Hand-over note after the visit to the assembly-line builder.

They load turned rings and sleeves with small robots and need a three-jaw pneumatic parallel gripper that centres round parts and holds them from the outside. We expect to sell 1,000 a year.

**Work**
- Part mass is 1.5 kg on fingers up to 50 mm long. Reckon with finger friction of 0.1 and a safety factor of 2.
- Each jaw moves 4 mm, at about 150 mm/s.
- Grip is 130 N per jaw at the finger face, at 6 bar.
- If the air fails, parts up to 0.4 kg must stay held, on the same terms.
- Filtered air at 4 to 6.5 bar, nominally 6. It must open fully at 4 bar.
- Two shifts, about two million cycles a year. Grease must be renewable with the gripper still on its plate.
- Dry indoor use, IP40.

**Room**
- At most 55 mm from plate to finger face.
- Nothing further than 40 mm from the centre line, jaws open and switch holders included.
- At most 350 g without fingers and switches.

**What it must fit** (angles from the first jaw, counter-clockwise seen from the fingers)
- Their plate has M3 threads on a 45 mm circle at 60°, 180° and 300°. Screws can only be reached from the finger side.
- It has two 3 mm dowels on a 46 mm circle at 30° and 210°.
- Some plates supply air through the face, on a 41 mm circle at 278° and 322°. Other stations use M5 hose fittings at the side.
- Existing fingers have two M3 screws 12 mm apart, either side of a tongue 5 mm wide and less than 2 mm high.
- They use round 8 mm inductive switches to report open and closed.

**Price**
Factory cost should stay under 220 euros.

# The design

Heights run from the mounting face unless stated.

**1. What the fingers ask for**

Holding 1.5 kg takes 1.5 × 9.81 × 2 / 0.1 = 294 N in all, or 98 N at each fingertip. Without air, 0.4 kg takes 78 N in all. The finger face must also give 130 N per jaw.

**2. One piston moves three jaws**

Three small radial cylinders would need three sets of seals and would not centre the part, because nothing ties the jaws together. Bell cranks tie them, but add three pivots and their play. I use one axial piston and a wedge with three sloping ribs, each running in a hook-shaped slot in its jaw. The ribs drive the jaws both ways.

The ramp is at 45°, so 4 mm of piston gives 4 mm of jaw. A ramp at 30° to the axis would multiply the force, but needs 6.9 mm of piston travel. The cylinder and the wedge's room would each grow by 2.9 mm, for force that the bore can give at 6 bar.

With sliding friction of 0.1, the ramp passes on 0.9/1.1 = 0.82 of the pull, and slot friction takes another 0.1. That leaves 0.72. The wedge must therefore pull 130/0.72 = 181 N per jaw, or 543 N in all.

**3. Holding on when the air fails**

A check valve holds only while every seal and hose behind it is tight. A spring needs nothing. A spring alone would have to give the full 543 N, yet 4 bar on a 33 mm piston opens with only 342 N. So air and spring close together.

The spring has 2.8 mm wire, 24 mm outside diameter and three active coils. Its rate is 81,500 × 2.8⁴ / (8 × 21.2³ × 3) = 22 N/mm. Shortened from 28 to 22 mm it gives about 130 N closed, and 220 N open. At 4 bar, 122 N remain for friction at full opening.

**4. Bore and stem**

Air must supply 543 − 130 = 413 N. At 6 bar that is 688 mm², plus 71 mm² for a 9.5 mm stem, which means at least a 31.1 mm bore. I take 33 mm, which suits a standard quad ring. Closing force is 784 mm² × 0.6 = 471 N; with the spring it is 601 N, or 200 N per jaw.

**5. Fitting spring, guide and wedge into the height**

Stacked end to end, floor and clearance (3.5), piston rim (5.8), spring (22), stem guide (10.7) and wedge with jaws (14.8) come to 56.8 mm, over the limit. So the piston is a cup that holds the spring, and the stem's guide boss stands inside the spring. The finger face comes to 47.5 mm.

The cup also puts the piston seal at its upper rim. The seal runs wholly in the housing and never crosses the joint with the cap.

If one jaw takes everything at 6.5 bar, the stem guide sees about 0.82 × 730 N on 9.44 × 6.8 mm, or 9 MPa.

**6. Jaws that resist long fingers**

Rolling guides would run more easily, but cost more. Hardened steel flanges, 14 × 7 mm nominal, slide in T-slots cut in the hard-anodised housing. Fully open, about 16.5 mm of flange stays guided. The finger face stands 2.5 mm above the housing: with jaws 1.5 mm lower, a tongue of nearly 2 mm that is longer than the 8 mm neck is wide would strike it.

The wedge pulls each jaw's inner end down while the finger tries to lift it. With a 50 mm finger, the slot's lip must add only about 171 N. Fingertip force is then 144 − 0.1 × 2 × 171 = 110 N.

**7. Housing and mounting pattern**

The dowel circle sets the body: 46 + 3 + 2 × 1.25 mm of wall = 51.5 mm. The user's M3 screws pass right through from pockets between the jaws.

The housing is aluminium 7075-T6. I estimate it at 94 g; in steel it would weigh about 260 g and take the gripper past 350 g. The cylinder and slots are cut straight into it, without liner or rails, which saves pieces.

**8. Air from two sides**

Each room has an M5 side port and an M3 port in the mounting face. The M3 pair is plugged as delivered. The narrowest drilled way is 2 mm. At 150 mm/s it carries 855 × 150 / 3.14 = 41 m/s, well below the speed of sound. One flat gasket seals the cap joint and both crossings.

**9. Switches within 40 mm**

A radial switch that stands more than about 14 mm out of the body would break the 40 mm limit. The switches therefore lie parallel to the axis, in split clamps, and look at the undersides of two jaws. Their cables leave along grooves in the cap's side. The clamps' corners reach a radius of 35.5 mm.

**Making 1,000 a year**
- Housing, cap and piston: 7075-T6, turned and milled from bar, then anodised. Casting tools would still leave the bore and slots to machine.
- Base jaws and wedge: 16MnCr5, cut from bar, case hardened, ground where they run.
- Spring: coiled, with ground ends.
- Cover plate (DC01) and gasket (NBR): laser cut, so no tools.
- Sensor clamps: PA6-GF30, moulded, 2,000 a year.
- Label: PET foil, die cut.
- Bought: two quad rings, O-ring, M5 centre screw, dowel pin, two M3 plugs, two M5 plugs to go loose in the box, sixteen countersunk screws.

**Assembly**
1. Press in the dowel pin, fit the stem seal, grease the slots.
2. Slide in the jaws and leave them 7 mm out, within 0.4 mm, so that the wedge passes their roofs.
3. Push the wedge in from the front. It draws the jaws home.
4. Insert spring and sealed piston from behind. Drive the centre screw; its 8 mm of thread exceeds the 6 mm of spring compression, so it catches first.
5. Fit gasket and plugs to the cap, then the cap with nine screws, tightened crosswise.
6. Fit cover plate, clamps and label. Test stroke, leakage and closing without air. Pack with two M5 plugs.

For service, three screws free the cover plate and open the wedge's room for grease.

**Check against the brief**
- Grip 130 N: met by calculation, 144 N at the closed end with friction 0.1. At 0.15 it falls to 118 N, a miss that the steeper ramp below must mend: it would give about 0.90 × 200 = 180 N. To be tested.
- 1.5 kg on 50 mm fingers: met by calculation at 6 bar, 3 × 110 × 0.1 / 2 = 16.5 N, or 1.7 kg; missed at 4 bar, where the pull falls from 601 to 444 N and the payload to about 1.2 kg. It needs sliding friction below about 0.12, so grease matters. The ramp must go to 35° from the axis: it then passes on 1.06 of the pull, not 0.72, where 4 bar needs 1.5/1.2 = 1.25 times as much. That takes 5.7 mm of piston travel and 3.4 mm more height; spring, lip and stem-guide forces have to be worked out anew, and so has the wedge's way in past the jaws' roofs.
- 0.4 kg without air: missed fully closed, where I estimate 71 N, or 0.36 kg. At 1 mm open it is about 0.43 kg, so fingers should be set to grip there until the steeper ramp supplies the missing tenth. To be tested.
- Stroke 4 mm: met, 4 mm of piston × tan 45°.
- 150 mm/s: to be tested. The end stops are metal on metal, without cushioning, and with the steeper ramp the piston meets them at 150 × 5.7/4 = 214 mm/s. The gripper has no throttles, so exhaust throttles must be asked of the buyer, and the impact with the heaviest fingers worked out.
- Full opening at 4 bar: 122 N in hand, but with the steeper ramp and this spring only 342 − 130 − 22 × 5.7 = 87 N; seal drag to be tested.
- Height: met, 47.5 mm of the 55 allowed, and 47.5 + 3.4 = 50.9 mm with the steeper ramp. Radius: met, 35.5 mm, as long as the user's hose fittings stand no more than 14 mm out of their ports.
- Mass: met as modelled, 301 g estimated. Grown in proportion to the height it would be 301 × 50.9/47.5 = 323 g, to be checked once the ramp is redrawn.
- Air: met for hoses at the side, and through the plate if that brings its own seals. The user then takes out the M3 plugs and closes the M5 ports with the two plugs packed with each gripper. These reach at most 4 mm into the ports, as longer ones would choke the closing channel.
- Switches: 8 mm ones fit the clamps' bores, but body, sensing gap and cable bend must share the 33 mm between plate and jaw. The buyer has to give the switches' length before release. Both see metal when the jaws are open, so closed is read as a lost signal; the switching points are to be tested.
- Fingers: met, with M3 threads 12 mm apart and a groove 5 mm wide and 2 mm deep. A tongue 2 mm high that reaches past the jaw's neck still clears the housing by 0.5 mm.
- Plate: met, with screw holes on the 45 mm circle and dowel holes on the 46 mm one, at the angles asked. Only 1.25 mm of cap lies outside each dowel hole, so the dowels must be pressed into the plate, not the cap.
- IP40: met on paper; the widest gap, under the jaws, is 0.53 mm, and IP4X must keep out a 1 mm wire.
- Two million cycles a year: wear to be tested, and the spring's fatigue to be worked out for its longer travel. Greasing on the plate: met for wedge and jaws, with the fingers off; missed for the cylinder, which opens only at the cap. Seal grease must go in through the closing port, with its hose off; whether a few strokes carry it to both seals has to be tested.
- 1,000 a year: met by processes with little tooling.
- Cost: not costed, so staying under 220 euros isn't shown; pieces and assembly must be priced before release. Sliding guides, a cylinder without liner and laser-cut sheet serve it.

Other trade-offs: clamp screws bear on plastic and take 0.2 N m at most. Beside the air ports the cap screws stand 88° apart, with the user's mounting screw between them, so the leak test is done on a plate.

To the buyer: the model that follows still has the 45° ramp, and no proven way to grease the cylinder. Its release waits for the ramp, because parts could slip at low pressure or without air, and for the greasing trial, the switches' length and the pricing.

design.py (build123d, millimetres) builds the pieces and their assembly, and ends with product, the parts list, where each made piece names the folder of its shop programs. Its other words: bodies: what moves as one, the first standing still; joins: how the copies of a body hold; joints: a tree, each at 0 in the pose drawn; stops: copies that meet at the end of a range; couples: gears, screws, belts and cables; springs: their two ends; order: each copy with the way it comes from, and how far; show: about six seconds of the product at work; stands: false if it is held, hung or bolted down; mounted: what a wall, door or bench holds; yearly: how many are made in a year; spec: the ratings, loads, sizes and flows of such a product; aside: pushed off its place meanwhile; drives: what moves each axis; tools: tool points with their payload.

FILE: design.py
"""Three-jaw pneumatic centric gripper, size 50, long stroke, closed by a spring.

Round pieces are built along z, with the jaws up. Angles run about z from jaw 1.
"""
import math

from build123d import *


# ---- The whole
BODY_D = 51.5
BODY_R = BODY_D / 2
STROKE = 4  # of the piston and of each jaw
JAW_ANGLES = (0, 120, 240)
MOUNT_ANGLES = (60, 180, 300)
CLAMP_ANGLES = (0, 240)
EDGE = 0.3  # broken edges and lead-ins
SEAM_EDGE = 0.15
BLEND = 0.76  # in the corners of the clamps' seats and the jaws' scallops
PITCH = {2: 0.4, 3: 0.5, 5: 0.8}  # ISO 261, coarse
RUN_OUT = 1.6  # pitches of drilled hole under a thread
DRILL_POINT = 140

# ---- Mounting face: three ISO 4762 M3 screws and two ISO 8734 3 m6 dowels
MOUNT_PCD = 45
M3_CLEAR = 3.4
DOWEL_D, DOWEL_PCD, DOWEL_ANGLES = 3, 46, (30, 210)

# ---- One ISO 2338 m6 dowel pin clocks the cap on its spigot, so that it goes on one way only
PIN_D, PIN_L, PIN_R, PIN_ANGLE = 2.5, 10, 22.5, 140
PIN_SEAT_D, PIN_SEAT_DEPTH = PIN_D - 0.01, PIN_L / 2  # pressed into the housing
PIN_HOLE_D, PIN_HOLE_DEPTH = PIN_D + 0.03, PIN_L - PIN_SEAT_DEPTH + 0.5  # slides into the cap
REAM_STOCK, REAM_RUN_OUT = 0.2, 1  # a reamed hole is drilled so much smaller and deeper

# ---- Air: M5 ports at the side, M3 ports for hose-free supply in the mounting face
PORT_THREAD, PORT_DEPTH = 5, 5
PORT_MOUTH_D, PORT_SPOT_D, PORT_SPOT_R = 5.5, 9.2, BODY_R - 0.6
CLOSE_PORT_ANGLE, CLOSE_PORT_Z = 320, 13.5
OPEN_PORT_ANGLE, OPEN_PORT_Z = 285, 6
CLOSE_PORT_DRILLED = 10  # breaks into the rod side
DIRECT_PCD, DIRECT_OPEN_ANGLE, DIRECT_CLOSE_ANGLE = 41, 278, 322
DIRECT_ANGLES = (DIRECT_OPEN_ANGLE, DIRECT_CLOSE_ANGLE)
DIRECT_DEPTH, PLUG_L = 4.5, 3
CHANNEL_D, OPEN_CHANNEL_ANGLE = 2, 282
CHANNELS = ((OPEN_CHANNEL_ANGLE, OPEN_PORT_Z), (DIRECT_CLOSE_ANGLE, CLOSE_PORT_Z))
NOTCH_ANGLE = (DIRECT_OPEN_ANGLE + OPEN_CHANNEL_ANGLE) / 2
NOTCH_W, NOTCH_DEPTH = 4.2, 3.5  # leads both opening ports under the piston

# ---- Spring cap, z from the mounting face
CAP_H, CAP_EDGE = 15, 0.4
CAP_BORE, CAP_FLOOR = 30, 3
SPIGOT_H, SPIGOT_PLAY = 2, 0.1  # centres the cap in the cylinder; the two coats take 0.04 of the play
CAP_SCREW_PCD, CAP_SCREW_L = 43.5, 20
CAP_SCREW_ANGLES = (16, 44, 81, 120, 159, 196, 224, 256, 344)
CAP_SINK_D = 6.7  # the heads lie 0.15 under the mounting face
CAP_THREAD_DEPTH = 6
RELIEF_D, RELIEF_DEPTH = 31, 0.2
GASKET_T, GASKET_GROOVE_DEPTH = 1.5, 1.15  # squeezed 23%, and 12% if the sheet is 0.2 thin
GASKET_ID, GASKET_OD, GASKET_EAR_D = 34, 38.4, 8
GASKET_AIR_DS = (3, 4)  # opening and closing way; the closing one has no notch under it, and narrows as its ear is squeezed
GASKET_GROOVE_ID, GASKET_GROOVE_OD, GASKET_POCKET_D = 33.6, 40.8, 9  # filled to 81%
GASKET_EAR_ANGLES, GASKET_CORNER = (NOTCH_ANGLE, DIRECT_CLOSE_ANGLE), 1

# Engraved warning of the loaded spring: lines of points, x toward the triangle's tip
SIGN_ANGLE, SIGN_DEPTH = 120, 0.1
SIGN_LINE = 0.8
SIGN = (
    ((10, 0), (-9.6, 11.3), (-9.6, -11.3), (10, 0)),
    ((-8.2, -5.3), (-8.2, 5.3)),
    ((-1.2, -5.3), (-1.2, 5.3)),
    tuple((-8.2 + k, 3.6 * (-1) ** k) for k in range(8)),
    *[((-6.7, y), (-2.7, y)) for y in (6, -6)],
    *[((x + back, y + 0.7), (x, y), (x + back, y - 0.7)) for y in (6, -6) for x, back in ((-6.7, 0.7), (-2.7, -0.7))],
    ((2.6, 0), (7.4, 0)),
    ((0.6, 0), (1, 0)),
)

# ---- Housing, z from its joint with the cap
HOUSING_H = 30
BORE_D, BORE_DEPTH = 33, 13.5  # its hard coat is polished to Ra 0.4
SEAL_LEAD_L, SEAL_LEAD_R = 1, 0.4  # the cone that a quad ring rides up
GUIDE_D, GUIDE_Z = 17.6, 7  # a boss inside the spring: one jaw's thrust on the wedge meets the stem within its guide
STEM_BORE = 9.5
STEM_GROOVE_D, STEM_GROOVE_W, STEM_GROOVE_Z = 12.5, 2.2, GUIDE_Z + 2.5
CHAMBER_D, CHAMBER_Z = 18, 17.7  # the wedge's room; with the reliefs under the jaws it stores the grease
SLOT_Z, SLOT_W, SLOT_H, SLOT_NECK_W = 18.2, 14, 7, 8.2  # square in its corners
BEVEL_R, BEVEL_ANGLE = 19.2, 30
POCKET_W, POCKET_Z = 6.1, 16.5
RECESS_D, RECESS_ASIDE, RECESS_Z, RECESS_FLOOR = 6.5, 13.3, 23.7, 14.6
RECESS_LIP = 0.5  # broken where it runs out through the bevel
RECESS_THREAD_DEPTH = 4
SEAT_R, SEAT_W, SEAT_Z = 23.4, 13, 10
SENSOR_D, SENSOR_R = 8, 28.7  # takes an 8 mm inductive switch to IEC 60947-5-2
CABLE_GROOVE_D, NOSE_GROOVE_D = 11, 9.5
LABEL_ANGLE, LABEL_Z, LABEL_R = 84, 11, BODY_R - 0.4
LABEL_L, LABEL_W, LABEL_T, LABEL_GAP = 21, 5.5, 0.2, 0.2

# ---- Cover plate: a rounded triangle, let into the front face
COVER_T, COVER_SUNK, COVER_GAP = 1.21, 0.5, 0.3
COVER_FLAT_R, COVER_CORNER = 11, 5
COVER_JAW_GAP, COVER_NOTCH_CORNER = 0.3, 0.4
COVER_SCREW_PCD, COVER_SCREW_L, COVER_THREAD_DEPTH = 27.6, 5, 4.5
M2_CLEAR, COVER_SINK_D = 2.4, 4
COVER_Z = HOUSING_H - COVER_SUNK

# ---- Wedge, z from the underside of its head
WEDGE_H, ARM_END, ARM_CORNER = 5.5, 10.8, 0.8  # three arms, which reach into the jaws
WEB_W, WEB_FILLET = 4, 1.6
WEB_ROOT = 1.3  # between the webs the stem is cut down, 0.3 clear of the jaws' lips
RIB_W, RIB_T, RIB_START = 8, 2.7, 5.5  # the sloping head of each arm, blunt at both ends
RAMP_ANGLE, HOOK_R = 45, 10.5  # the ribs' gripping flanks meet z = 0 at this radius
SLOPE = math.radians(RAMP_ANGLE)
STEM_D, STEM_L = STEM_BORE - 0.06, 19.7
STEM_RELIEF_D, STEM_RELIEF_W = 9, 0.8  # run-out for the grinding wheel

# ---- Base jaw, z from its underside, x from the gripper's axis when closed
GUIDE_PLAY = 0.06  # the hard coat of the slots takes 0.025 of it
FLANGE_W, FLANGE_H = SLOT_W - GUIDE_PLAY, SLOT_H - GUIDE_PLAY
FLANGE_EDGE, FLANGE_CORNER = 0.5, 0.6
JAW_H, NECK_W = 14.3, 8  # high enough for a tongue that reaches past the neck, over the housing
JAW_END, FACE_START = 27.3, 8.9
JAW_Z = SLOT_Z + GUIDE_PLAY / 2
KEY_X, KEY_W = (JAW_END + FACE_START) / 2, 5  # cross groove for the finger's tongue
KEY_DEPTH = 2
FINGER_SPACING, FINGER_THREAD_DEPTH = 12, 5.5
FINGER_XS = (KEY_X - FINGER_SPACING / 2, KEY_X + FINGER_SPACING / 2)
HOOK_PLAY = 0.03  # between ground flanks
HOOK_SLOT_W, HOOK_SLOT_H, HOOK_NECK_W = RIB_W + 0.2, RIB_T + HOOK_PLAY, WEB_W + 0.4
JAW_HOOK_X = HOOK_R - (JAW_Z - CHAMBER_Z) * math.tan(SLOPE) - HOOK_PLAY / 2 / math.cos(SLOPE)
LIP_RELIEF_L, LIP_RELIEF_W, LIP_RELIEF_DEPTH = HOOK_SLOT_W + 0.2, 2, 1.3  # takes the feather edge off the lips
NOSE_START = 2.6  # closed, the three pointed flanges stand 0.4 apart
FLANGE_START = NOSE_START + (FLANGE_W - HOOK_SLOT_W) / 2 / math.tan(math.pi / len(JAW_ANGLES))
ROOF_START, ROOF_H = 4.3, 11.1  # stays under the cover through the whole stroke
JAW_ENTRY = ARM_END - ROOF_START + 0.5  # this far out, within 0.4, a jaw lets the wedge past its roof and onto its lips
SCALLOP_D, SCALLOP_IN, SCALLOP_DEPTH = 16, 1.4, 1  # the edge that the switch reads
SCALLOP_X = JAW_END - SCALLOP_IN + SCALLOP_D / 2

# ---- Piston, a cup for the spring round a post, z from its underside
PISTON_D = BORE_D - 0.3  # the stem carries it, and only its seal touches the bore
SKIRT_D, CUP_D, POST_D = 29, 25, 16  # the post stops on the guide boss, outside the stem seal
PISTON_Z = CAP_FLOOR + 0.5  # closed, it stays clear of the cap
CUP_FLOOR, SKIRT_H, RIM_H = 3, 13.9, 19.7
POST_H = CAP_H + GUIDE_Z - STROKE - PISTON_Z
STEM_SEAT_Z = CAP_H + CHAMBER_Z - STEM_L - PISTON_Z
PISTON_GROOVE_D, PISTON_GROOVE_W = 28.4, 3.2
PISTON_GROOVE_Z = (SKIRT_H + RIM_H) / 2
M5_CLEAR, HEAD_BORE_D, HEAD_BORE_DEPTH, CENTRE_SCREW_L = 5.5, 9, 5.5, 12
STEM_THREAD_DEPTH = 9.5
POST_RING = (9, 1)  # O-ring that shuts the way from room to room along the centre screw
POST_GROOVE_D, POST_GROOVE_W, POST_GROOVE_Z = 11, 1.3, POST_H - 2.4

# ---- Spring: 22 N/mm, 130 N closed and 220 N open
SPRING_OD, SPRING_WIRE, SPRING_COILS, SPRING_FREE = 24, 2.8, 3, 28
SPRING_Z = PISTON_Z + CUP_FLOOR
SPRING_FITTED = CAP_H + BORE_DEPTH - SPRING_Z

# ---- Quad rings to AS568, sizes 122 and 012: bore and cord
PISTON_RING, STEM_RING = (28.24, 2.62), (9.25, 1.78)

# ---- Sensor clamp, z from its seat, y along its bore
CLAMP_L, CLAMP_W, CLAMP_CORNER, CLAMP_DRAFT = 20.4, 11.1, 0.5, 1
CLAMP_MID = SENSOR_R - SEAT_R
CLAMP_H = 2 * CLAMP_MID
CLAMP_SLIT = 1
CLAMP_BORE = SENSOR_D + 0.1
CLAMP_SINK_D, CLAMP_SCREW_L = 6.8, 14
CLAMP_SCREW_XS = (-7, 7)
CLAMP_THREAD_DEPTH = 4.5  # stays well clear of the cylinder

# ---- DIN 7991 countersunk screws: head diameter, its rim, key and socket depth
FLAT_HEAD = {2: (3.8, 0.1, 1.3, 0.8), 3: (6, 0.2, 2, 1.2)}

UP = (Align.CENTER, Align.CENTER, Align.MIN)
DOWN = (Align.CENTER, Align.CENTER, Align.MAX)


def polar(r, angle, aside=0):
    """The point r out along that angle, and so far to its left."""
    c, s = math.cos(math.radians(angle)), math.sin(math.radians(angle))
    return r * c - aside * s, r * s + aside * c


def on_circle(pcd, angles, z=0):
    return [(*polar(pcd / 2, angle), z) for angle in angles]


def side_plane(angle, r, z, aside=0):
    """A plane that looks outward at that angle; its y runs along the gripper's axis."""
    return Plane((*polar(r, angle, aside), z), x_dir=(*polar(1, angle + 90), 0), z_dir=(*polar(1, angle), 0))


def ramp_plane(foot, angle=0):
    """The plane of a hook's flank; its x climbs inward from the foot."""
    return Plane(
        (*polar(foot, angle), 0),
        x_dir=(*polar(-math.sin(SLOPE), angle), math.cos(SLOPE)),
        z_dir=(*polar(math.cos(SLOPE), angle), math.sin(SLOPE)),
    )


def on_bevel(r):
    """The height of a bevel, so far from the axis."""
    return HOUSING_H - (r - BEVEL_R) / math.tan(math.radians(BEVEL_ANGLE))


def point_length(d):
    return d / 2 / math.tan(math.radians(DRILL_POINT / 2))


def head_sunk(size, sink_d):
    """How far a countersunk head lies under the face."""
    head_d, rim, _, _ = FLAT_HEAD[size]
    return (sink_d - head_d) / 2 - rim


def drilled(d, depth):
    """A blind hole with the drill's point, at each current location."""
    Cylinder(d / 2, depth, align=DOWN, mode=Mode.SUBTRACT)
    with Locations((0, 0, -depth)):
        Cone(0, d / 2, point_length(d), align=DOWN, mode=Mode.SUBTRACT)


def tapped(size, depth):
    """A blind metric thread, at each current location."""
    Cylinder(size / 2, depth, align=DOWN, mode=Mode.SUBTRACT)
    drilled(size - PITCH[size], depth + RUN_OUT * PITCH[size])


def reamed_for_pin(d, depth):
    """A blind hole for the dowel pin, with its lead-in, at each current location."""
    Cylinder(d / 2, depth, align=DOWN, mode=Mode.SUBTRACT)
    drilled(PIN_D - REAM_STOCK, depth + REAM_RUN_OUT)
    countersunk(PIN_D + 2 * EDGE)


def countersunk(d):
    """A 90 degree countersink, at each current location."""
    Cone(0, d / 2, d / 2, align=DOWN, mode=Mode.SUBTRACT)


def rims(part, d, z):
    """The round edges of that diameter at that height."""
    circles = part.edges().filter_by(GeomType.CIRCLE)
    return [e for e in circles if abs(2 * e.radius - d) < 0.001 and abs(e.arc_center.Z - z) < 0.001]


def cover_outline(gap=0):
    with BuildSketch(mode=Mode.PRIVATE) as outline:
        RegularPolygon(COVER_FLAT_R + gap, 3, major_radius=False, rotation=MOUNT_ANGLES[0])
        fillet(outline.vertices(), COVER_CORNER + gap)
    return outline.sketch


def gasket_outline(inner_d, outer_d, ear_d):
    """A ring with an ear round each air way."""
    with BuildSketch(mode=Mode.PRIVATE) as outline:
        Circle(outer_d / 2)
        with Locations(*on_circle(DIRECT_PCD, GASKET_EAR_ANGLES)):
            Circle(ear_d / 2)
        fillet([v for v in outline.vertices() if v.Y < -1 and abs(Vector(v).length - outer_d / 2) < 0.001], GASKET_CORNER)
        Circle(inner_d / 2, mode=Mode.SUBTRACT)
    return outline.sketch


def make_housing():
    with BuildPart() as housing:
        Cylinder(BODY_R, HOUSING_H, align=UP)
        chamfer(rims(housing, BODY_D, HOUSING_H), EDGE)
        chamfer(rims(housing, BODY_D, 0), SEAM_EDGE)

        # Cylinder, stem guide with its seal groove, and the wedge's room
        Cylinder(BORE_D / 2, BORE_DEPTH, align=UP, mode=Mode.SUBTRACT)
        Cone(BORE_D / 2 + SEAL_LEAD_R, BORE_D / 2, SEAL_LEAD_L, align=UP, mode=Mode.SUBTRACT)
        with Locations((0, 0, GUIDE_Z)):
            Cylinder(GUIDE_D / 2, BORE_DEPTH - GUIDE_Z, align=UP)
        Hole(STEM_BORE / 2)
        with Locations((0, 0, STEM_GROOVE_Z)):
            Cylinder(STEM_GROOVE_D / 2, STEM_GROOVE_W, mode=Mode.SUBTRACT)
        with Locations((0, 0, CHAMBER_Z)):
            Cylinder(CHAMBER_D / 2, HOUSING_H, align=UP, mode=Mode.SUBTRACT)
        chamfer(rims(housing, STEM_BORE, CHAMBER_Z) + rims(housing, STEM_BORE, GUIDE_Z) + rims(housing, GUIDE_D, GUIDE_Z), EDGE)
        chamfer(rims(housing, CHAMBER_D, HOUSING_H), COVER_SUNK + EDGE)

        # Recess and threads for the cover plate
        with BuildSketch(Plane.XY.offset(COVER_Z)):
            add(cover_outline(COVER_GAP))
        extrude(amount=COVER_SUNK, mode=Mode.SUBTRACT)
        with Locations(*on_circle(COVER_SCREW_PCD, MOUNT_ANGLES, COVER_Z)):
            tapped(2, COVER_THREAD_DEPTH)

        # T-slots, their floors relieved in the middle, and a tapped recess beside each
        for angle in JAW_ANGLES:
            with BuildSketch(side_plane(angle, 0, SLOT_Z)):
                Rectangle(SLOT_W, SLOT_H, align=(Align.CENTER, Align.MIN))
                with Locations((0, CHAMBER_Z - SLOT_Z)):
                    Rectangle(SLOT_NECK_W, HOUSING_H, align=(Align.CENTER, Align.MIN))
            extrude(amount=BODY_D, mode=Mode.SUBTRACT)
            with Locations(side_plane(angle, RECESS_FLOOR, RECESS_Z, RECESS_ASIDE)):
                Cylinder(RECESS_D / 2, BODY_R, align=UP, mode=Mode.SUBTRACT)
                tapped(3, RECESS_THREAD_DEPTH)

        # Bevels between the jaws, each with a pocket for a mounting screw
        for angle in MOUNT_ANGLES:
            with Locations(side_plane(angle, BEVEL_R, HOUSING_H).location * Rot(-BEVEL_ANGLE, 0, 0)):
                Box(BODY_D, BODY_D, BODY_R, align=UP, mode=Mode.SUBTRACT)
            with BuildSketch(Plane.XY.offset(POCKET_Z)):
                SlotCenterPoint(polar(BODY_R, angle), polar(MOUNT_PCD / 2, angle), POCKET_W)
            extrude(amount=HOUSING_H, mode=Mode.SUBTRACT)
        with Locations(*on_circle(MOUNT_PCD, MOUNT_ANGLES)):
            Hole(M3_CLEAR / 2)
        for z, size in ((RECESS_Z, RECESS_LIP), (on_bevel(MOUNT_PCD / 2), EDGE)):
            ovals = housing.edges().filter_by(GeomType.ELLIPSE)
            chamfer([e for e in ovals if abs(e.arc_center.Z - z) < 0.001], size)

        # Seats for the sensor clamps, with grooves for the switch and its cable
        for angle in CLAMP_ANGLES:
            with BuildSketch(side_plane(angle - 90, 0, SEAT_Z, SEAT_R)):
                RectangleRounded(BODY_R, SEAT_W, BLEND, align=(Align.MIN, Align.CENTER))
            extrude(amount=BODY_R, both=True, mode=Mode.SUBTRACT)
            with Locations(*[side_plane(angle, SEAT_R, SEAT_Z, x) for x in CLAMP_SCREW_XS]):
                tapped(3, CLAMP_THREAD_DEPTH)
            with Locations(polar(SENSOR_R, angle)):
                Cylinder(CABLE_GROOVE_D / 2, SEAT_Z - SEAT_W / 2 + BLEND, align=UP, mode=Mode.SUBTRACT)
                Cylinder(NOSE_GROOVE_D / 2, SLOT_Z, align=UP, mode=Mode.SUBTRACT)

        # Side ports, and the channels that lead to them from the cap
        closing = side_plane(CLOSE_PORT_ANGLE, PORT_SPOT_R, CLOSE_PORT_Z)
        opening = side_plane(OPEN_PORT_ANGLE, PORT_SPOT_R, OPEN_PORT_Z)
        with Locations(closing, opening):
            Cylinder(PORT_SPOT_D / 2, BODY_R, align=UP, mode=Mode.SUBTRACT)
            tapped(PORT_THREAD, PORT_DEPTH)
            countersunk(PORT_MOUTH_D)
        with Locations(closing):
            drilled(PORT_THREAD - PITCH[PORT_THREAD], CLOSE_PORT_DRILLED)
        for angle, depth in CHANNELS:
            with Locations(Pos(*polar(DIRECT_PCD / 2, angle)) * Rot(180, 0, 0)):
                drilled(CHANNEL_D, depth)

        # Threads for the cap screws, and the seat for the dowel pin
        with Locations(*[Pos(*at) * Rot(180, 0, 0) for at in on_circle(CAP_SCREW_PCD, CAP_SCREW_ANGLES)]):
            tapped(3, CAP_THREAD_DEPTH)
        with Locations(Pos(*polar(PIN_R, PIN_ANGLE)) * Rot(180, 0, 0)):
            reamed_for_pin(PIN_SEAT_D, PIN_SEAT_DEPTH)

        # Recess for the label
        with BuildSketch(side_plane(LABEL_ANGLE, LABEL_R, LABEL_Z)):
            SlotOverall(LABEL_L + 2 * LABEL_GAP, LABEL_W + 2 * LABEL_GAP, rotation=90)
        extrude(amount=BODY_R, mode=Mode.SUBTRACT)
    return housing.part


def make_spring_cap():
    spigot_d = BORE_D - SPIGOT_PLAY
    with BuildPart() as cap:
        # The cup, with a spigot that centres it in the cylinder
        Cylinder(BODY_R, CAP_H, align=UP)
        Cylinder(spigot_d / 2, CAP_H + SPIGOT_H, align=UP)
        with Locations((0, 0, CAP_FLOOR)):
            Cylinder(CAP_BORE / 2, CAP_H, align=UP, mode=Mode.SUBTRACT)
        chamfer(rims(cap, BODY_D, 0), CAP_EDGE)
        chamfer(rims(cap, BODY_D, CAP_H), SEAM_EDGE)
        chamfer(rims(cap, spigot_d, CAP_H + SPIGOT_H) + rims(cap, CAP_BORE, CAP_H + SPIGOT_H), EDGE)

        # Gasket groove and air notch
        with BuildSketch(Plane.XY.offset(CAP_H)):
            add(gasket_outline(GASKET_GROOVE_ID, GASKET_GROOVE_OD, GASKET_POCKET_D))
        extrude(amount=-GASKET_GROOVE_DEPTH, mode=Mode.SUBTRACT)
        with BuildSketch(Plane.XY.offset(CAP_H - NOTCH_DEPTH)):
            SlotCenterPoint(polar(CAP_BORE / 2, NOTCH_ANGLE), polar(DIRECT_PCD / 2, NOTCH_ANGLE), NOTCH_W)
        extrude(amount=CAP_H, mode=Mode.SUBTRACT)

        # Hole for the dowel pin, outside the gasket
        with Locations((*polar(PIN_R, PIN_ANGLE), CAP_H)):
            reamed_for_pin(PIN_HOLE_D, PIN_HOLE_DEPTH)

        # Grooves for the switches' cables
        with Locations(*on_circle(2 * SENSOR_R, CLAMP_ANGLES)):
            Hole(CABLE_GROOVE_D / 2)

        # Holes in the mounting face
        with Locations(*on_circle(MOUNT_PCD, MOUNT_ANGLES)), Locations(Rot(180, 0, 0)):
            Hole(M3_CLEAR / 2)
            countersunk(M3_CLEAR + 2 * EDGE)
        with Locations(*on_circle(CAP_SCREW_PCD, CAP_SCREW_ANGLES)), Locations(Rot(180, 0, 0)):
            Hole(M3_CLEAR / 2)
            countersunk(CAP_SINK_D)
        with Locations(*on_circle(DOWEL_PCD, DOWEL_ANGLES)):
            Hole(DOWEL_D / 2)
            with Locations(Rot(180, 0, 0), Pos(0, 0, CAP_H)):
                countersunk(DOWEL_D + 2 * EDGE)
        with Locations(*on_circle(DIRECT_PCD, DIRECT_ANGLES)), Locations(Rot(180, 0, 0)):
            Hole((3 - PITCH[3]) / 2)
            Hole(3 / 2, DIRECT_DEPTH)
            countersunk(3 + EDGE)

        # Relieved middle, with the engraved warning
        Cylinder(RELIEF_D / 2, RELIEF_DEPTH, align=UP, mode=Mode.SUBTRACT)
        with BuildSketch(Plane.XY.offset(RELIEF_DEPTH).rotated((0, 0, SIGN_ANGLE))):
            for line in SIGN:
                for start, end in zip(line, line[1:]):
                    SlotCenterPoint((Vector(start) + Vector(end)) / 2, end, SIGN_LINE)
        extrude(amount=SIGN_DEPTH, mode=Mode.SUBTRACT)
    return cap.part


def make_base_jaw():
    with BuildPart() as jaw:
        # The flange that runs in the T-slot, pointed and chamfered at its inner end
        half = [(NOSE_START, HOOK_SLOT_W / 2), (FLANGE_START, FLANGE_W / 2), (JAW_END, FLANGE_W / 2)]
        with BuildSketch():
            Polygon(*[(x, -y) for x, y in half], *half[::-1], align=None)
        extrude(amount=FLANGE_H)
        chamfer(jaw.edges().filter_by(Plane.XY).filter_by(Axis.Y, reverse=True), FLANGE_EDGE)
        with BuildSketch() as plan:
            Rectangle(2 * JAW_END, FLANGE_W)
            chamfer(plan.vertices(), FLANGE_CORNER)
        extrude(amount=FLANGE_H, mode=Mode.INTERSECT)

        # The neck with the finger face, and the roof that passes under the cover
        with BuildSketch(Plane.XZ) as side:
            with Locations((FACE_START, 0)):
                Rectangle(JAW_END - FACE_START, JAW_H, align=Align.MIN)
            with Locations((ROOF_START, 0)):
                Rectangle(JAW_END - ROOF_START, ROOF_H, align=Align.MIN)
            with Locations((KEY_X, JAW_H)):
                Rectangle(KEY_W, 2 * KEY_DEPTH, mode=Mode.SUBTRACT)
            chamfer(side.vertices().group_by(Axis.Y)[-1], EDGE)
        extrude(amount=NECK_W / 2, both=True)
        chamfer(jaw.faces().sort_by(Axis.X)[-1].edges().sort_by(Axis.Z)[0], EDGE)

        # The hook: a sloping T-slot for the wedge's arm, between the flange's running faces
        with Locations(ramp_plane(JAW_HOOK_X)):
            Box(BODY_D, HOOK_SLOT_W, HOOK_SLOT_H, align=UP, mode=Mode.SUBTRACT)
            Box(BODY_D, HOOK_NECK_W, JAW_H, align=DOWN, mode=Mode.SUBTRACT)
        with BuildSketch():
            with Locations((NOSE_START, 0)):
                RegularPolygon(HOOK_NECK_W / 2 + EDGE, 4)
        extrude(amount=FLANGE_H, mode=Mode.SUBTRACT)
        with BuildSketch():
            with Locations((JAW_HOOK_X, 0)):
                SlotOverall(LIP_RELIEF_L, LIP_RELIEF_W, rotation=90)
        extrude(amount=LIP_RELIEF_DEPTH, mode=Mode.SUBTRACT)

        # Threads for the finger, and the scallop over the switch
        with Locations(*[(x, 0, JAW_H) for x in FINGER_XS]):
            tapped(3, FINGER_THREAD_DEPTH)
        with BuildPart(mode=Mode.SUBTRACT) as scallop:
            with Locations((SCALLOP_X, 0)):
                Cylinder(SCALLOP_D / 2, 2 * SCALLOP_DEPTH)
            fillet(rims(scallop, SCALLOP_D, SCALLOP_DEPTH), BLEND)
    return jaw.part


def make_wedge():
    arms = len(JAW_ANGLES)
    with BuildPart() as wedge:
        # Three webs, each with a sloping rib: its back pushes a jaw out, its two flanks pull it in
        with BuildSketch() as webs:
            with PolarLocations(ARM_END / 2, arms):
                Rectangle(ARM_END, WEB_W)
            fillet(webs.vertices().sort_by_distance((0, 0, 0))[:arms], WEB_FILLET)
        extrude(amount=WEDGE_H)
        with Locations(*[ramp_plane(HOOK_R, angle) for angle in JAW_ANGLES]):
            Box(2 * ARM_END, RIB_W, WEDGE_H, align=UP, mode=Mode.SUBTRACT)
            Box(2 * ARM_END, RIB_W, RIB_T, align=UP)
        with BuildSketch() as plan:
            with PolarLocations((ARM_END + RIB_START) / 2, arms):
                Rectangle(ARM_END - RIB_START, RIB_W)
            chamfer(plan.vertices().sort_by_distance((0, 0, 0))[2 * arms :], ARM_CORNER)
            add(webs.sketch)
        extrude(amount=WEDGE_H, mode=Mode.INTERSECT)

        # The stem, with a lead-in for its seal
        Cylinder(STEM_RELIEF_D / 2, STEM_RELIEF_W, align=DOWN)
        with Locations((0, 0, -STEM_RELIEF_W)):
            Cylinder(STEM_D / 2, STEM_L - STEM_RELIEF_W - SEAL_LEAD_L, align=DOWN)
        with Locations((0, 0, -STEM_L)):
            Cone(STEM_D / 2 - SEAL_LEAD_R, STEM_D / 2, SEAL_LEAD_L, align=UP)
        with BuildSketch():
            Circle(ARM_END)
            add(webs.sketch, mode=Mode.SUBTRACT)
        extrude(amount=-WEB_ROOT, mode=Mode.SUBTRACT)
        with Locations(Pos(0, 0, -STEM_L) * Rot(180, 0, 0)):
            tapped(5, STEM_THREAD_DEPTH)
    return wedge.part


def make_piston():
    with BuildPart() as piston:
        Cylinder(SKIRT_D / 2, SKIRT_H, align=UP)
        with Locations((0, 0, SKIRT_H)):
            Cylinder(PISTON_D / 2, RIM_H - SKIRT_H, align=UP)
        with BuildSketch(Plane.XY.offset(PISTON_GROOVE_Z)):
            Circle(BORE_D / 2)
            Circle(PISTON_GROOVE_D / 2, mode=Mode.SUBTRACT)
        extrude(amount=PISTON_GROOVE_W / 2, both=True, mode=Mode.SUBTRACT)

        # The spring's cup, and the post that carries the wedge and ends the opening stroke
        with Locations((0, 0, CUP_FLOOR)):
            Cylinder(CUP_D / 2, RIM_H, align=UP, mode=Mode.SUBTRACT)
        Cylinder(POST_D / 2, POST_H, align=UP)
        with Locations((0, 0, STEM_SEAT_Z)):
            Cylinder(STEM_BORE / 2, STEM_L, align=UP, mode=Mode.SUBTRACT)
        with Locations((0, 0, POST_GROOVE_Z)):
            Cylinder(POST_GROOVE_D / 2, POST_GROOVE_W, mode=Mode.SUBTRACT)
        Hole(M5_CLEAR / 2)
        Hole(HEAD_BORE_D / 2, HEAD_BORE_DEPTH)
        for d, z in ((SKIRT_D, 0), (PISTON_D, SKIRT_H), (PISTON_D, RIM_H), (POST_D, POST_H), (STEM_BORE, POST_H), (CUP_D, RIM_H)):
            chamfer(rims(piston, d, z), EDGE)
    return piston.part


def make_spring():
    with BuildPart() as spring:
        Cylinder(SPRING_OD / 2, SPRING_FITTED, align=UP)
        Hole(SPRING_OD / 2 - SPRING_WIRE)
    return spring.part


def make_cover_plate():
    with BuildPart() as cover:
        with BuildSketch() as plan:
            add(cover_outline())
            with PolarLocations(FACE_START - COVER_JAW_GAP, len(JAW_ANGLES)):
                Rectangle(BODY_R, NECK_W + 2 * COVER_JAW_GAP, align=(Align.MIN, Align.CENTER), mode=Mode.SUBTRACT)
            fillet(plan.vertices().sort_by_distance((0, 0, 0))[: 4 * len(JAW_ANGLES)], COVER_NOTCH_CORNER)
        extrude(amount=COVER_T)
        with Locations(*on_circle(COVER_SCREW_PCD, MOUNT_ANGLES, COVER_T)):
            Hole(M2_CLEAR / 2)
            countersunk(COVER_SINK_D)
    return cover.part


def make_gasket():
    with BuildPart() as gasket:
        with BuildSketch():
            add(gasket_outline(GASKET_ID, GASKET_OD, GASKET_EAR_D))
            for (angle, _), d in zip(CHANNELS, GASKET_AIR_DS):
                with Locations(polar(DIRECT_PCD / 2, angle)):
                    Circle(d / 2, mode=Mode.SUBTRACT)
        extrude(amount=GASKET_T)
    return gasket.part


def make_sensor_clamp():
    with BuildPart() as clamp:
        # A block, drafted both ways from its parting line
        with BuildSketch(Plane.XY.offset(CLAMP_MID)):
            RectangleRounded(CLAMP_L, CLAMP_W, CLAMP_CORNER)
        extrude(amount=CLAMP_MID, both=True, taper=CLAMP_DRAFT)

        # The switch's bore, slit on one side so that the screw there squeezes it
        with BuildSketch(Plane.XZ):
            with Locations((0, CLAMP_MID)):
                Circle(CLAMP_BORE / 2)
                Rectangle(CLAMP_L, CLAMP_SLIT, align=(Align.MIN, Align.CENTER))
        extrude(amount=CLAMP_W, both=True, mode=Mode.SUBTRACT)
        with Locations(*[(x, 0, CLAMP_H) for x in CLAMP_SCREW_XS]):
            Hole(M3_CLEAR / 2)
            countersunk(CLAMP_SINK_D)
    return clamp.part


def make_label():
    with BuildPart() as label:
        with BuildSketch():
            SlotOverall(LABEL_L, LABEL_W, rotation=90)
        extrude(amount=LABEL_T)
    return label.part


def make_quad_ring(bore, cord):
    """Drawn at its free size: the groove squeezes it."""
    lobe = cord / 5
    with BuildPart() as ring:
        with BuildSketch(Plane.XZ):
            with Locations(((bore + cord) / 2, 0)):
                Rectangle(cord - 1.2 * lobe, cord - 1.2 * lobe)
                with GridLocations(cord - 2 * lobe, cord - 2 * lobe, 2, 2):
                    Circle(lobe)
        revolve(axis=Axis.Z)
    return ring.part


def make_o_ring(bore, cord):
    with BuildPart() as ring:
        Torus((bore + cord) / 2, cord / 2)
    return ring.part


def make_countersunk_screw(size, length):
    head_d, rim, key, socket = FLAT_HEAD[size]
    with BuildPart() as screw:
        Cylinder(size / 2, length, align=DOWN)
        chamfer(rims(screw, size, -length), size / 10)
        Cylinder(head_d / 2, rim, align=DOWN)
        with Locations((0, 0, -rim)):
            Cone(size / 2, head_d / 2, (head_d - size) / 2, align=DOWN)
        with BuildSketch():
            RegularPolygon(key / 2, 6, major_radius=False)
        extrude(amount=-socket, mode=Mode.SUBTRACT)
    return screw.part


def make_centre_screw():
    size, head_d, key, socket = 5, 8.5, 4, 2.75  # ISO 4762
    with BuildPart() as screw:
        Cylinder(size / 2, CENTRE_SCREW_L, align=DOWN)
        Cylinder(head_d / 2, size, align=UP)
        chamfer(rims(screw, size, -CENTRE_SCREW_L) + rims(screw, head_d, size), size / 10)
        with BuildSketch(Plane.XY.offset(size)):
            RegularPolygon(key / 2, 6, major_radius=False)
        extrude(amount=-socket, mode=Mode.SUBTRACT)
    return screw.part


def make_dowel_pin():
    with BuildPart() as pin:  # ISO 2338, m6
        Cylinder(PIN_D / 2, PIN_L, align=UP)
        chamfer(pin.edges().filter_by(GeomType.CIRCLE), PIN_D / 10)
    return pin.part


def make_port_plug():
    size, key, socket = 3, 1.5, 1.2  # ISO 4026
    with BuildPart() as plug:
        Cylinder(size / 2, PLUG_L, align=DOWN)
        chamfer(rims(plug, size, -PLUG_L), size / 10)
        with BuildSketch():
            RegularPolygon(key / 2, 6, major_radius=False)
        extrude(amount=-socket, mode=Mode.SUBTRACT)
    return plug.part


LYING = Plane((0, 0, BODY_R), x_dir=(0, 0, 1), z_dir=(1, 0, 0))


def spot(height, r=0, angle=0):
    """A point of the lying gripper, so high above the mounting face."""
    return list(LYING.from_local_coords((*polar(r, angle), height)))


def outward(angle, length=1):
    x, y = polar(length, angle)
    return [0, -y, x]


if __name__ == "__main__":
    base = LYING.location
    body = base * Pos(0, 0, CAP_H)
    flip = Rot(180, 0, 0)
    seats = [body * side_plane(angle, SEAT_R, SEAT_Z).location for angle in CLAMP_ANGLES]
    jaw, clamp, plug = make_base_jaw(), make_sensor_clamp(), make_port_plug()
    cap_screw = make_countersunk_screw(3, CAP_SCREW_L)
    clamp_screw = make_countersunk_screw(3, CLAMP_SCREW_L)
    cover_screw = make_countersunk_screw(2, COVER_SCREW_L)
    cap_heads = on_circle(CAP_SCREW_PCD, CAP_SCREW_ANGLES, head_sunk(3, CAP_SINK_D))
    clamp_heads = [(x, 0, CLAMP_H - head_sunk(3, CLAMP_SINK_D)) for x in CLAMP_SCREW_XS]
    cover_heads = on_circle(COVER_SCREW_PCD, MOUNT_ANGLES, COVER_Z + COVER_T - head_sunk(2, COVER_SINK_D))
    assembly = Compound(children=[
        body * make_housing(),  # Housing-1
        base * make_spring_cap(),  # Spring cap-1
        body * Pos(0, 0, -(GASKET_T + GASKET_GROOVE_DEPTH) / 2) * make_gasket(),  # Gasket-1
        body * Pos(*polar(PIN_R, PIN_ANGLE), PIN_SEAT_DEPTH - PIN_L) * make_dowel_pin(),  # Dowel pin-1
        *[body * Pos(0, 0, JAW_Z) * Rot(0, 0, angle) * jaw for angle in JAW_ANGLES],  # Base jaw
        body * Pos(0, 0, CHAMBER_Z) * make_wedge(),  # Wedge-1
        base * Pos(0, 0, PISTON_Z) * make_piston(),  # Piston-1
        base * Pos(0, 0, SPRING_Z) * make_spring(),  # Spring-1
        base * Pos(0, 0, PISTON_Z + HEAD_BORE_DEPTH) * flip * make_centre_screw(),  # Centre screw-1
        base * Pos(0, 0, PISTON_Z + PISTON_GROOVE_Z) * make_quad_ring(*PISTON_RING),  # Piston seal-1
        base * Pos(0, 0, PISTON_Z + POST_GROOVE_Z) * make_o_ring(*POST_RING),  # Post seal-1
        body * Pos(0, 0, STEM_GROOVE_Z) * make_quad_ring(*STEM_RING),  # Stem seal-1
        body * Pos(0, 0, COVER_Z) * make_cover_plate(),  # Cover plate-1
        body * side_plane(LABEL_ANGLE, LABEL_R, LABEL_Z).location * make_label(),  # Label-1
        *[seat * clamp for seat in seats],  # Sensor clamp
        *[seat * Pos(*at) * clamp_screw for seat in seats for at in clamp_heads],  # Clamp screw
        *[base * Pos(*at) * flip * cap_screw for at in cap_heads],  # Cap screw
        *[body * Pos(*at) * cover_screw for at in cover_heads],  # Cover screw
        *[base * Pos(*at) * flip * plug for at in on_circle(DIRECT_PCD, DIRECT_ANGLES, SEAM_EDGE)],  # Port plug
    ])

FRONT, BACK = [1, 0, 0], [-1, 0, 0]
JAWS = list(enumerate(JAW_ANGLES, 1))
CLAMPS = list(enumerate(CLAMP_ANGLES, 1))
RATED_BAR, MOST_BAR = 6, 6.5
PISTON_AREA = math.pi / 4 * BORE_D**2
ROD_SIDE_AREA = PISTON_AREA - math.pi / 4 * STEM_BORE**2
CLOSING_NEWTONS = round(ROD_SIDE_AREA * RATED_BAR / 10)  # air alone; the spring adds to it
JAW_NEWTONS = 130  # each, closing by air and spring, at the finger face; about 100 on fingers of 50 mm

product = {
    "name": "Three-jaw pneumatic centric gripper, size 50, spring closing",
    "yearly": 1000,
    "pieces": {
        "Housing": {"folder": "housing", "material": "aluminium 7075-T6", "finish": "#b5b08f hard anodised"},
        "Spring cap": {"folder": "spring_cap", "material": "aluminium 7075-T6", "finish": "#c2b583 anodised"},
        "Base jaw": {"folder": "base_jaw", "material": "case-hardening steel 16MnCr5", "finish": "#5e5e68 blackened steel"},
        "Wedge": {"folder": "wedge", "material": "case-hardening steel 16MnCr5", "finish": "steel"},
        "Piston": {"folder": "piston", "material": "aluminium 7075-T6", "finish": "anodised aluminium"},
        "Spring": {"folder": "spring", "material": "spring steel", "finish": "steel"},
        "Cover plate": {"folder": "cover_plate", "material": "steel DC01", "finish": "blackened steel"},
        "Sensor clamp": {"folder": "sensor_clamp", "material": "PA6-GF30", "finish": "#2e2f38 plastic"},
        "Gasket": {"folder": "gasket", "material": "rubber NBR", "finish": "black rubber"},
        "Label": {"folder": "label", "material": "PET", "finish": "#17468a plastic"},
        "Piston seal": {"bought": "quad ring 28.24 x 2.62 NBR 70", "material": "rubber NBR", "finish": "black rubber", "grams": 0.6},
        "Stem seal": {"bought": "quad ring 9.25 x 1.78 NBR 70", "material": "rubber NBR", "finish": "black rubber", "grams": 0.1},
        "Post seal": {"bought": f"ORING {POST_RING[0]}x{POST_RING[1]}", "material": "rubber NBR"},
        "Centre screw": {"bought": f"ISO4762 M5x{CENTRE_SCREW_L}"},  # grade 12.9, 6 N m, with thread locker
        "Dowel pin": {"bought": f"ISO2338 {PIN_D}x{PIN_L}"},
        "Port plug": {"bought": f"ISO4026 M3x{PLUG_L}", "finish": "zinc steel"},  # set in thread sealant
        # These take thread locker too. The clamp screws bear on plastic and get 0.2 N m at most;
        # the one through a clamp's slit is only snug until a switch is in the bore.
        **{
            name: {
                "bought": f"DIN 7991 M{size}x{length} countersunk socket screw", "material": "steel", "finish": "zinc steel",
                "threads": [{"male": True, "d": size, "pitch": PITCH[size], "from": [0, 0, -0.6 * size], "to": [0, 0, -length]}],
            }
            for name, size, length in (("Cap screw", 3, CAP_SCREW_L), ("Clamp screw", 3, CLAMP_SCREW_L), ("Cover screw", 2, COVER_SCREW_L))
        },
    },
    "bodies": {
        "housing": ["Housing-1"],
        "piston": ["Piston-1", "Wedge-1", "Centre screw-1", "Piston seal-1", "Post seal-1"],
        **{f"jaw {n}": [f"Base jaw-{n}"] for n, _ in JAWS},
    },
    "joins": [["Label-1", "Housing-1", "glue"], ["Dowel pin-1", "Housing-1", "press"]],
    "joints": [
        {"name": "piston", "type": "slide", "on": "housing", "moves": "piston", "at": spot(PISTON_Z + PISTON_GROOVE_Z), "axis": FRONT, "range": [0, STROKE]},
        *[
            {"name": f"jaw {n}", "type": "slide", "on": "housing", "moves": f"jaw {n}",
             "at": spot(CAP_H + SLOT_Z + SLOT_H / 2, KEY_X, angle), "axis": outward(angle), "range": [0, STROKE]}
            for n, angle in JAWS
        ],
    ],
    # Sliding hooks, not teeth: the wedge drives each jaw both ways, and its stops are theirs
    "couples": [{"follows": f"jaw {n}", "drive": "piston", "ratio": round(math.tan(SLOPE), 3), "between": [f"Base jaw-{n}", "Wedge-1"]} for n, _ in JAWS],
    "stops": [
        {"joint": "piston", "at": 0, "between": ["Wedge-1", "Housing-1"]},
        {"joint": "piston", "at": STROKE, "between": ["Piston-1", "Housing-1"]},
    ],
    "springs": [{"copy": "Spring-1", "from": ["piston", spot(SPRING_Z)], "to": ["housing", spot(SPRING_Z + SPRING_FITTED)]}],
    # Supply: air at 4 to 6.5 bar from an outside 5/2 valve. The gripper holds nothing electric; its switches are sold apart.
    "drives": [{"joint": "piston", "by": ["Housing-1", "Piston-1"], "rated": CLOSING_NEWTONS, "peak": round(PISTON_AREA * MOST_BAR / 10), "speed": 150}],
    "tools": [{"on": "Base jaw-1", "at": spot(CAP_H + JAW_Z + JAW_H, KEY_X), "payload_kg": 1.5}],
    # Grease at assembly: T-slots, hooks and the wedge's room with MoS2 lithium grease NLGI 2, renewed under the cover;
    # cylinder, stem and rings with seal grease for NBR.
    "order": [
        {"put": ["Housing-1"]},
        {"put": ["Dowel pin-1"], "from": BACK, "travel": 12},
        {"put": ["Stem seal-1"], "from": BACK, "travel": 20},  # folded to go into its groove
        *[{"put": [f"Base jaw-{n}"], "from": outward(angle), "travel": 26} for n, angle in JAWS],
        # The jaws are left standing out. The stem pilots the wedge and the slots' necks clock it;
        # its ribs pass the roofs, land on the lips, and draw the jaws home as it is pushed down.
        {"put": ["Wedge-1"], "from": FRONT, "travel": 35, "aside": {f"Base jaw-{n}": outward(angle, JAW_ENTRY) for n, angle in JAWS}},
        {"put": ["Spring-1"], "from": BACK, "travel": 20},
        {"group": "piston", "steps": [
            {"put": ["Piston-1"]},
            {"put": ["Piston seal-1"], "from": FRONT, "travel": 10},  # stretched over the land
            {"put": ["Post seal-1"], "from": FRONT, "travel": 6},  # folded to go into its groove
        ]},
        {"put": ["@piston"], "from": BACK, "travel": 25},
        {"put": ["Centre screw-1"], "from": BACK, "travel": 30},
        {"group": "cap", "steps": [
            {"put": ["Spring cap-1"]},
            {"put": ["Gasket-1"], "from": FRONT, "travel": 6},
            {"put": ["Port plug-1", "Port plug-2"], "from": BACK, "travel": 6},
        ]},
        {"put": ["@cap"], "from": BACK, "travel": 20},
        {"put": [f"Cap screw-{n + 1}" for n in range(len(CAP_SCREW_ANGLES))], "from": BACK, "travel": 25},
        {"put": ["Cover plate-1"], "from": FRONT, "travel": 6},
        {"put": [f"Cover screw-{n}" for n, _ in JAWS], "from": FRONT, "travel": 8},
        *[{"put": [f"Sensor clamp-{n}"], "from": outward(angle), "travel": 8} for n, angle in CLAMPS],
        *[{"put": [f"Clamp screw-{2 * n - 1}", f"Clamp screw-{2 * n}"], "from": outward(angle), "travel": 20} for n, angle in CLAMPS],
        {"put": ["Label-1"], "from": outward(LABEL_ANGLE), "travel": 5},
    ],
    "show": [
        {"move": {"piston": STROKE}, "seconds": 1.5},
        {"move": {"piston": 0}, "seconds": 1.5},
        {"move": {"piston": STROKE}, "seconds": 0.7},
        {"move": {"piston": STROKE / 4}, "seconds": 0.8},
        {"move": {"piston": STROKE}, "seconds": 0.7},
        {"move": {"piston": 0}, "seconds": 0.8},
    ],
    "stands": False,
    "mounted": ["Spring cap-1"],  # the user's three screws draw housing and cap against the adapter plate
    "spec": {
        "grams": 301,
        "size": [47.5, None, None],
        "mates": [["Spring cap-1", f"PCD {MOUNT_PCD}"], ["Housing-1", "M5"], ["Base jaw-1", "M3"]],
        # The grip is on the way back to 0, helped by the spring, and the three jaws share the piston's force
        "work": [{"drive": "piston", "by": "fluid", "out": f"jaw {n}", "travel": STROKE, "newtons": JAW_NEWTONS, "rated": CLOSING_NEWTONS} for n, _ in JAWS],
        "loads": [
            {"in": "Housing-1", "bar": MOST_BAR},
            {"in": "Spring cap-1", "bar": MOST_BAR},
            *[{"on": f"Base jaw-{n}", "newtons": JAW_NEWTONS, "way": outward(angle), "at": spot(CAP_H + JAW_Z + JAW_H, FINGER_XS[1], angle)} for n, angle in JAWS],
        ],
        "flows": [
            {"of": "air", "bar": RATED_BAR, "in": spot(CAP_H + OPEN_PORT_Z, PORT_SPOT_R - PORT_DEPTH / 2, OPEN_PORT_ANGLE), "out": spot(PISTON_Z + 1)},
            {"of": "air", "bar": RATED_BAR, "in": spot(CAP_H + CLOSE_PORT_Z, PORT_SPOT_R - PORT_DEPTH / 2, CLOSE_PORT_ANGLE), "out": spot(CAP_H + BORE_DEPTH - 1, SKIRT_D / 2, JAW_ANGLES[1])},
        ],
    },
}
